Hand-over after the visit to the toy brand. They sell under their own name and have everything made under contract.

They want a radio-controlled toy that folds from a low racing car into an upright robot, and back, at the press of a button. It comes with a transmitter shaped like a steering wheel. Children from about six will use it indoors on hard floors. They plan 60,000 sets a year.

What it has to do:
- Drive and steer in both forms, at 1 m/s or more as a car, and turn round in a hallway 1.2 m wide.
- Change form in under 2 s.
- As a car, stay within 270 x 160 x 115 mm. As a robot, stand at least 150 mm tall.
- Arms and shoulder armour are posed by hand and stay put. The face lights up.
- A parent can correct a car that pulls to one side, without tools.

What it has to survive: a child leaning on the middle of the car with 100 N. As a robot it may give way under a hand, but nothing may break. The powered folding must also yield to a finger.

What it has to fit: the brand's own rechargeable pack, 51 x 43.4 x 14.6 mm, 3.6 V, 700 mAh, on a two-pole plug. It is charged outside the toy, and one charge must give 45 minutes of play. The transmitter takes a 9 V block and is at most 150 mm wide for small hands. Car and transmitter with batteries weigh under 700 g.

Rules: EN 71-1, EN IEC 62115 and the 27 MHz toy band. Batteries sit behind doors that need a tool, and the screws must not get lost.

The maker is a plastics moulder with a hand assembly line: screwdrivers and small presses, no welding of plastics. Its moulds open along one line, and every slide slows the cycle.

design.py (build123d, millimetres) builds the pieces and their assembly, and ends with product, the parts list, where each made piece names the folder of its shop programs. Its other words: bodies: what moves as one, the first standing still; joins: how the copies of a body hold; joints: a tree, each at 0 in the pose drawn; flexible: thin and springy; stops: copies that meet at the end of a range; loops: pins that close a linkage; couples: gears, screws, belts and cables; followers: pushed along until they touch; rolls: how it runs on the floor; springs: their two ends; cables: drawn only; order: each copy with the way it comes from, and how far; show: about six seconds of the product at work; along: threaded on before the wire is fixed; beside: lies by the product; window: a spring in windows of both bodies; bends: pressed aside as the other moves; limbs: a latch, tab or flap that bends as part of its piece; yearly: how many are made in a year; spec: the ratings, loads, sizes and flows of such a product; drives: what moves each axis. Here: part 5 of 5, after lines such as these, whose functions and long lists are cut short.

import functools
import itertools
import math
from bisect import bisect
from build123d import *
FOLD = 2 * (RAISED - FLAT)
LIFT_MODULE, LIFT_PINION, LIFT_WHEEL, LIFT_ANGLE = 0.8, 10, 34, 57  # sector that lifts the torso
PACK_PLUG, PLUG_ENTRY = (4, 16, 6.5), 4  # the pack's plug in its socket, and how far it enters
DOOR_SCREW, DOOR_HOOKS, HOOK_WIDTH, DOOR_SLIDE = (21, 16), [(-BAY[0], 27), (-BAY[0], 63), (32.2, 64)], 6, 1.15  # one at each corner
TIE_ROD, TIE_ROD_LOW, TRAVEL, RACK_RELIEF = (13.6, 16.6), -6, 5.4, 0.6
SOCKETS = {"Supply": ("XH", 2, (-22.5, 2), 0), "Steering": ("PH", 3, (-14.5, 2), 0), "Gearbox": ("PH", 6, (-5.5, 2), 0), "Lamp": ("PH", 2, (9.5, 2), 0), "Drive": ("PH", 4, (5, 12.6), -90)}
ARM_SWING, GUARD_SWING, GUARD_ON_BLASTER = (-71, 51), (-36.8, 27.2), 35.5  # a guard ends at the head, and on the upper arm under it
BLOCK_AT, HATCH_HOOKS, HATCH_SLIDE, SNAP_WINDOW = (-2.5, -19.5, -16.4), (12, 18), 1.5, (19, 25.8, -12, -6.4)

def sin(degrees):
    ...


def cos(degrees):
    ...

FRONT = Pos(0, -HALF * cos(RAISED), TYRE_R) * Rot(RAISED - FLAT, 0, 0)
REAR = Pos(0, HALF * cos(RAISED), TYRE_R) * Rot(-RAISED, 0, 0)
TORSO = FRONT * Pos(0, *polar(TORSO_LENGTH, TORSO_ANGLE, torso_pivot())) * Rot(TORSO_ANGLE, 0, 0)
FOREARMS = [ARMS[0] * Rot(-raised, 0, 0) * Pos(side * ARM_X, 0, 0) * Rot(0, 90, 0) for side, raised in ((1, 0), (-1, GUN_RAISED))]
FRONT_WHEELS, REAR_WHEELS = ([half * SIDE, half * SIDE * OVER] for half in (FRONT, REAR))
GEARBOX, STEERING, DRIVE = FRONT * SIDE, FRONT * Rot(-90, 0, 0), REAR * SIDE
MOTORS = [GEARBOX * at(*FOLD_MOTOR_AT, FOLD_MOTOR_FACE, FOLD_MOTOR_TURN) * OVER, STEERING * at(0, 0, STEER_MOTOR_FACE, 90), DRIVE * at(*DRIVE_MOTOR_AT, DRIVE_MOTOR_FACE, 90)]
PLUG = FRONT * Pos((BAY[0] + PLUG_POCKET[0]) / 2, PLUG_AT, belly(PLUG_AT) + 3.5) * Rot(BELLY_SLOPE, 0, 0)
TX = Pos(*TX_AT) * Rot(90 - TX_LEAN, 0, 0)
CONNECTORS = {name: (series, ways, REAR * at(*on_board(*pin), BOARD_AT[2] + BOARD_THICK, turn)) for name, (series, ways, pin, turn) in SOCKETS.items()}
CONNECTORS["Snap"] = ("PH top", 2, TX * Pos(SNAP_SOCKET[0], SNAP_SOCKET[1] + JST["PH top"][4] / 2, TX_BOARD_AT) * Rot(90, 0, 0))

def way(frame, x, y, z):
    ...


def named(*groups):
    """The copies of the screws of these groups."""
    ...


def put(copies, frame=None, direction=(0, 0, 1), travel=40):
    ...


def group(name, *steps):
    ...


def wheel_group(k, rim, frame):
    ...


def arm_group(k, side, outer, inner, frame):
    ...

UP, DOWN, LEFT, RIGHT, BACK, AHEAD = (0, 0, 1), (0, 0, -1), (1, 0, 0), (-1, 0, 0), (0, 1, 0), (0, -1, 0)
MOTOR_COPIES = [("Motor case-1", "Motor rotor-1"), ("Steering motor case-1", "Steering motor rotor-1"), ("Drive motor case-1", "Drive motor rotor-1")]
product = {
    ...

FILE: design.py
    "order": [
        *(group(name, put(list(MOTOR_COPIES[k - 1])), put(f"Pinion-{k}", MOTORS[k - 1], UP, 12)) for k, name in enumerate(("fold motor", "steering motor", "drive motor"), 1)),
        group("lay shaft", put("Pin 12-1"), put("Long gear-1", DRIVE, UP, 15)),
        group("axle", put("Rear axle-1"), put("Axle gear-1", DRIVE, UP, 50), put("Axle bush-1", DRIVE, UP, 35), put("Axle bush-2", DRIVE, DOWN, 35)),
        group("tail top", put("Rear upper-1"), put("Cowl-1", REAR, UP, 10), put("Wing-1", REAR, UP, 20), put(named("Cowl", "Heel"), REAR, DOWN, 25), put(named("Toe"), REAR, UP, 15)),
        *(group(f"rear wheel {k}", *wheel_group(k + 2, f"Rear rim-{k}", frame)) for k, frame in enumerate(REAR_WHEELS, 1)),
        group("receiver", put("Receiver board-1"), put([f"{name} socket-1" for name in SOCKETS], REAR, UP, 10)),
        put("Rear lower-1"),
        put("@receiver", REAR, UP, 15),
        put(named("Receiver"), REAR, UP, 15),
        group("drive train", put("@axle"), put("@lay shaft", REAR, AHEAD, 15), put("@drive motor", REAR, AHEAD, 15)),
        put("@drive train", REAR, UP, 25),
        group("output shaft", put("Crank-1"), put("Crank shaft-1", GEARBOX, UP, 35)),
        group("link", put("Fold lever-1"), put("Rod-1", GEARBOX, DOWN, 10), put(named("Lever"), GEARBOX, DOWN, 12)),
        group(
            "gearbox",
            put("Gear lid-1"),
            put("Pin 20-1, Pin 16-1, Pin 14-1", GEARBOX, DOWN, 10),
            *(put(f"Leaf switch-{k}, Switch leaf-{k}", GEARBOX, DOWN, 30) for k in (1, 2)),
            put(named("Limit"), GEARBOX, DOWN, 30),
            put("@output shaft", GEARBOX, UP, 45),
            *(put(copy, GEARBOX, DOWN, 30) for copy in ("Clutch cam-1", "Clutch gear-1", "Clutch spring-1", "Spring collar-1")),
            put("Clip-1", GEARBOX, RIGHT, 20),
            *(put(copy, GEARBOX, DOWN, 40) for copy in ("@fold motor", "Coarse gear-1", "Short gear-1", "Short gear-2", "Gear case-1")),
            put(named("Case"), GEARBOX, DOWN, 30),
            put(named("Lid"), GEARBOX, UP, 30),
            *(put(copy, GEARBOX, UP, 25) for copy in ("@link", named("Crank"))),
        ),
        group("steering shaft", put("Pin 10-1"), put("Short gear-3", STEERING, UP, 12)),
        group("steering train", put("@steering shaft"), put("@steering motor", FRONT, RIGHT, 15)),
        group("nose top", put("Front upper-1"), put("Ornament-1", FRONT, UP, 30), put(named("Ornament"), FRONT, DOWN, 25)),
        *(group(f"{side} wheel", *wheel_group(k, f"Front rim-{k}", frame), put(f"Front cover {side}-1", GEARBOX, (cos(20), sin(20), 0), 55), put(f"Wheel pin-{k}", frame, UP, 32)) for k, (side, frame) in enumerate(zip(("left", "right"), FRONT_WHEELS), 1)),
        group(
            "front",
            put("Front lower-1"),
            put("Insert-1", FRONT, UP, 25),
            put("Switch body-1, Switch knob-1", FRONT, UP, 30),
            put("Battery socket-1", FRONT, DOWN, 25),
            put("Trim lever-1", FRONT, DOWN, 12),
            put(named("Trim"), FRONT, DOWN, 12),
            *(put(copy, FRONT, UP, 30) for copy in ("Centring spring-1", "Tie rod-1", "Knuckle left-1, Knuckle right-1", "@steering train", "@gearbox")),
            put(named("Foot"), FRONT, UP, 55),
            put("@nose top", FRONT, UP, 65),
            put(named("Chassis"), FRONT, DOWN, 30),
            put("Bumper-1", FRONT, UP, 30),
            put(named("Bumper"), FRONT, UP, 30),
            put("@left wheel", GEARBOX, UP, 30),
            put("@right wheel", GEARBOX, DOWN, 30),
            put(named("Mudguard"), FRONT, UP, 30),
        ),
        put("@front", REAR, AHEAD, 30),
        put("Hinge pin-1", GEARBOX, DOWN, 80),
        arm_group(1, "left", "Pod-1", "Fist-1", FOREARMS[0]),
        arm_group(2, "right", "Shield-1", "Blaster-1", FOREARMS[1]),
        group("head", put("Face-1"), *(put(copy, TORSO, DOWN, 22) for copy in ("Visor-1", "Face lamp-1", "Helmet-1"))),
        group("shoulders", put("Torso front-1"), put("@head", TORSO, UP, 20)),  # the lamp's plug goes through the neck first
        put("Lift sector-1", GEARBOX, (cos(LIFT_ANGLE), sin(LIFT_ANGLE), 0), 25),
        put("Torso spring-1", GEARBOX, UP, 15),
        put("Sector pin-1", GEARBOX, UP, 25),
        put("Torso pin-1", GEARBOX, DOWN, 25),
        put("Torso back-1", TORSO, DOWN, 15),
        put("@left arm, @right arm", TORSO, UP, 25),
        {"put": ["@shoulders"], "path": [[8 * c for c in way(TORSO, *UP)], [45 * c for c in way(TORSO, *BACK)]]},
        put(named("Barrel", "Hip", "Head"), TORSO, DOWN, 30),
        *({"put": [f"{name} plug-1"], "path": [[5.5 * c for c in way(CONNECTORS[name][2], *AHEAD)], [12 * c for c in way(REAR, *UP)]]} for name in SOCKETS),
        put("@tail top", REAR, UP, 25),
        put(named("Leg"), REAR, UP, 25),
        put(named("Tail"), REAR, DOWN, 35),
        *(step for k, (side, frame) in enumerate(zip(("left", "right"), REAR_WHEELS)) for step in (put(f"@rear wheel {k + 1}", frame, UP, 30), put(f"Rear cover {side}-1", frame, UP, 40), put(named("Cover", "Disc")[k::2], frame, UP, 45))),
        put("Guard left-1, Guard right-1", TORSO, DOWN, 20),
        put("Guard bush-1, Guard bush-2", TORSO, DOWN, 25),
        put("Guard ring-1, Guard ring-2", TORSO, UP, 40),
        put(named("Guard"), TORSO, UP, 40),
        put("Chest-1", FRONT, UP, 50),
        put(named("Belt", "Chest"), FRONT, UP, 50),
        {"put": ["Battery plug-1"], "path": [[(PLUG_ENTRY + 0.1) * c for c in way(PLUG, *BACK)], [15 * c for c in way(PLUG, *DOWN)]]},
        put("Battery pack-1", FRONT, DOWN, 25),
        group("door", put("Battery door-1"), put("Keeper-1", FRONT, UP, 8)),
        {"put": ["@door"], "path": [[DOOR_SLIDE, 0, 0], [12 * c for c in way(FRONT, *DOWN)]]},
        put("Door screw-1", FRONT, DOWN, 12),
        group("aerial", put("Collar-1"), put("Whip-1", TX, BACK, 30), put("Solder tag-1", TX, AHEAD, 10), put("Whip screw-1", TX, AHEAD, 10)),
        group("encoder", put("Transmitter board-1"), put("Snap socket-1", TX, DOWN, 10)),
        group("back shell", put("Transmitter back-1"), put("Insert-2", TX, UP, 30)),
        group("hatch", put("Transmitter door-1"), put("Keeper-2", TX, UP, 8)),
        group("block", put("Block battery-1"), put("Battery snap-1", TX, LEFT, 8)),
        group(
            "transmitter",
            put("Transmitter front-1"),
            put("Stick-1, Stick-2", TX, UP, 15),
            put("Stick plate-1", TX, UP, 25),
            *(put(copy, TX, DOWN, 30) for copy in (named("Plate"), "Button-1, Button-2, Button-3", "Key mat-1", "@encoder", named("Key"), "Grips-1", "@aerial", "@back shell", named("Shell"), "Snap plug-1", "@block")),
            {"put": ["@hatch"], "path": [[HATCH_SLIDE * c for c in way(TX, *BACK)], [10 * c for c in way(TX, *DOWN)]]},
            put("Door screw-2", TX, DOWN, 12),
        ),
        put("@transmitter", TX, UP, 30),
    ],
    "show": [
        # Arms and guards are set by hand, and stay so while the radio folds, drives and steers the car
        {"light": True, "move": {"left shoulder": ARM_SWING[1], "right shoulder": 75, "left guard": -20, "right guard": 20}, "seconds": 1},
        {"move": {"fold": 0.2 - FOLD, "pitch": FOLD / 2 - 0.1}, "seconds": 1.3},
        {"move": {"steer": TRAVEL, "drive": 90}, "seconds": 0.6},
        {"move": {"steer": -2.4, "drive": 220}, "seconds": 0.8},
        {"move": {"steer": 0, "drive": 300}, "seconds": 0.6},
        {"move": {"fold": 0, "pitch": 0}, "seconds": 1.3},
        {"move": {"left shoulder": 0, "right shoulder": 0, "left guard": 0, "right guard": 0}, "seconds": 0.8},
    ],
    "spec": {"grams": 560, "volts": 3.6},
}
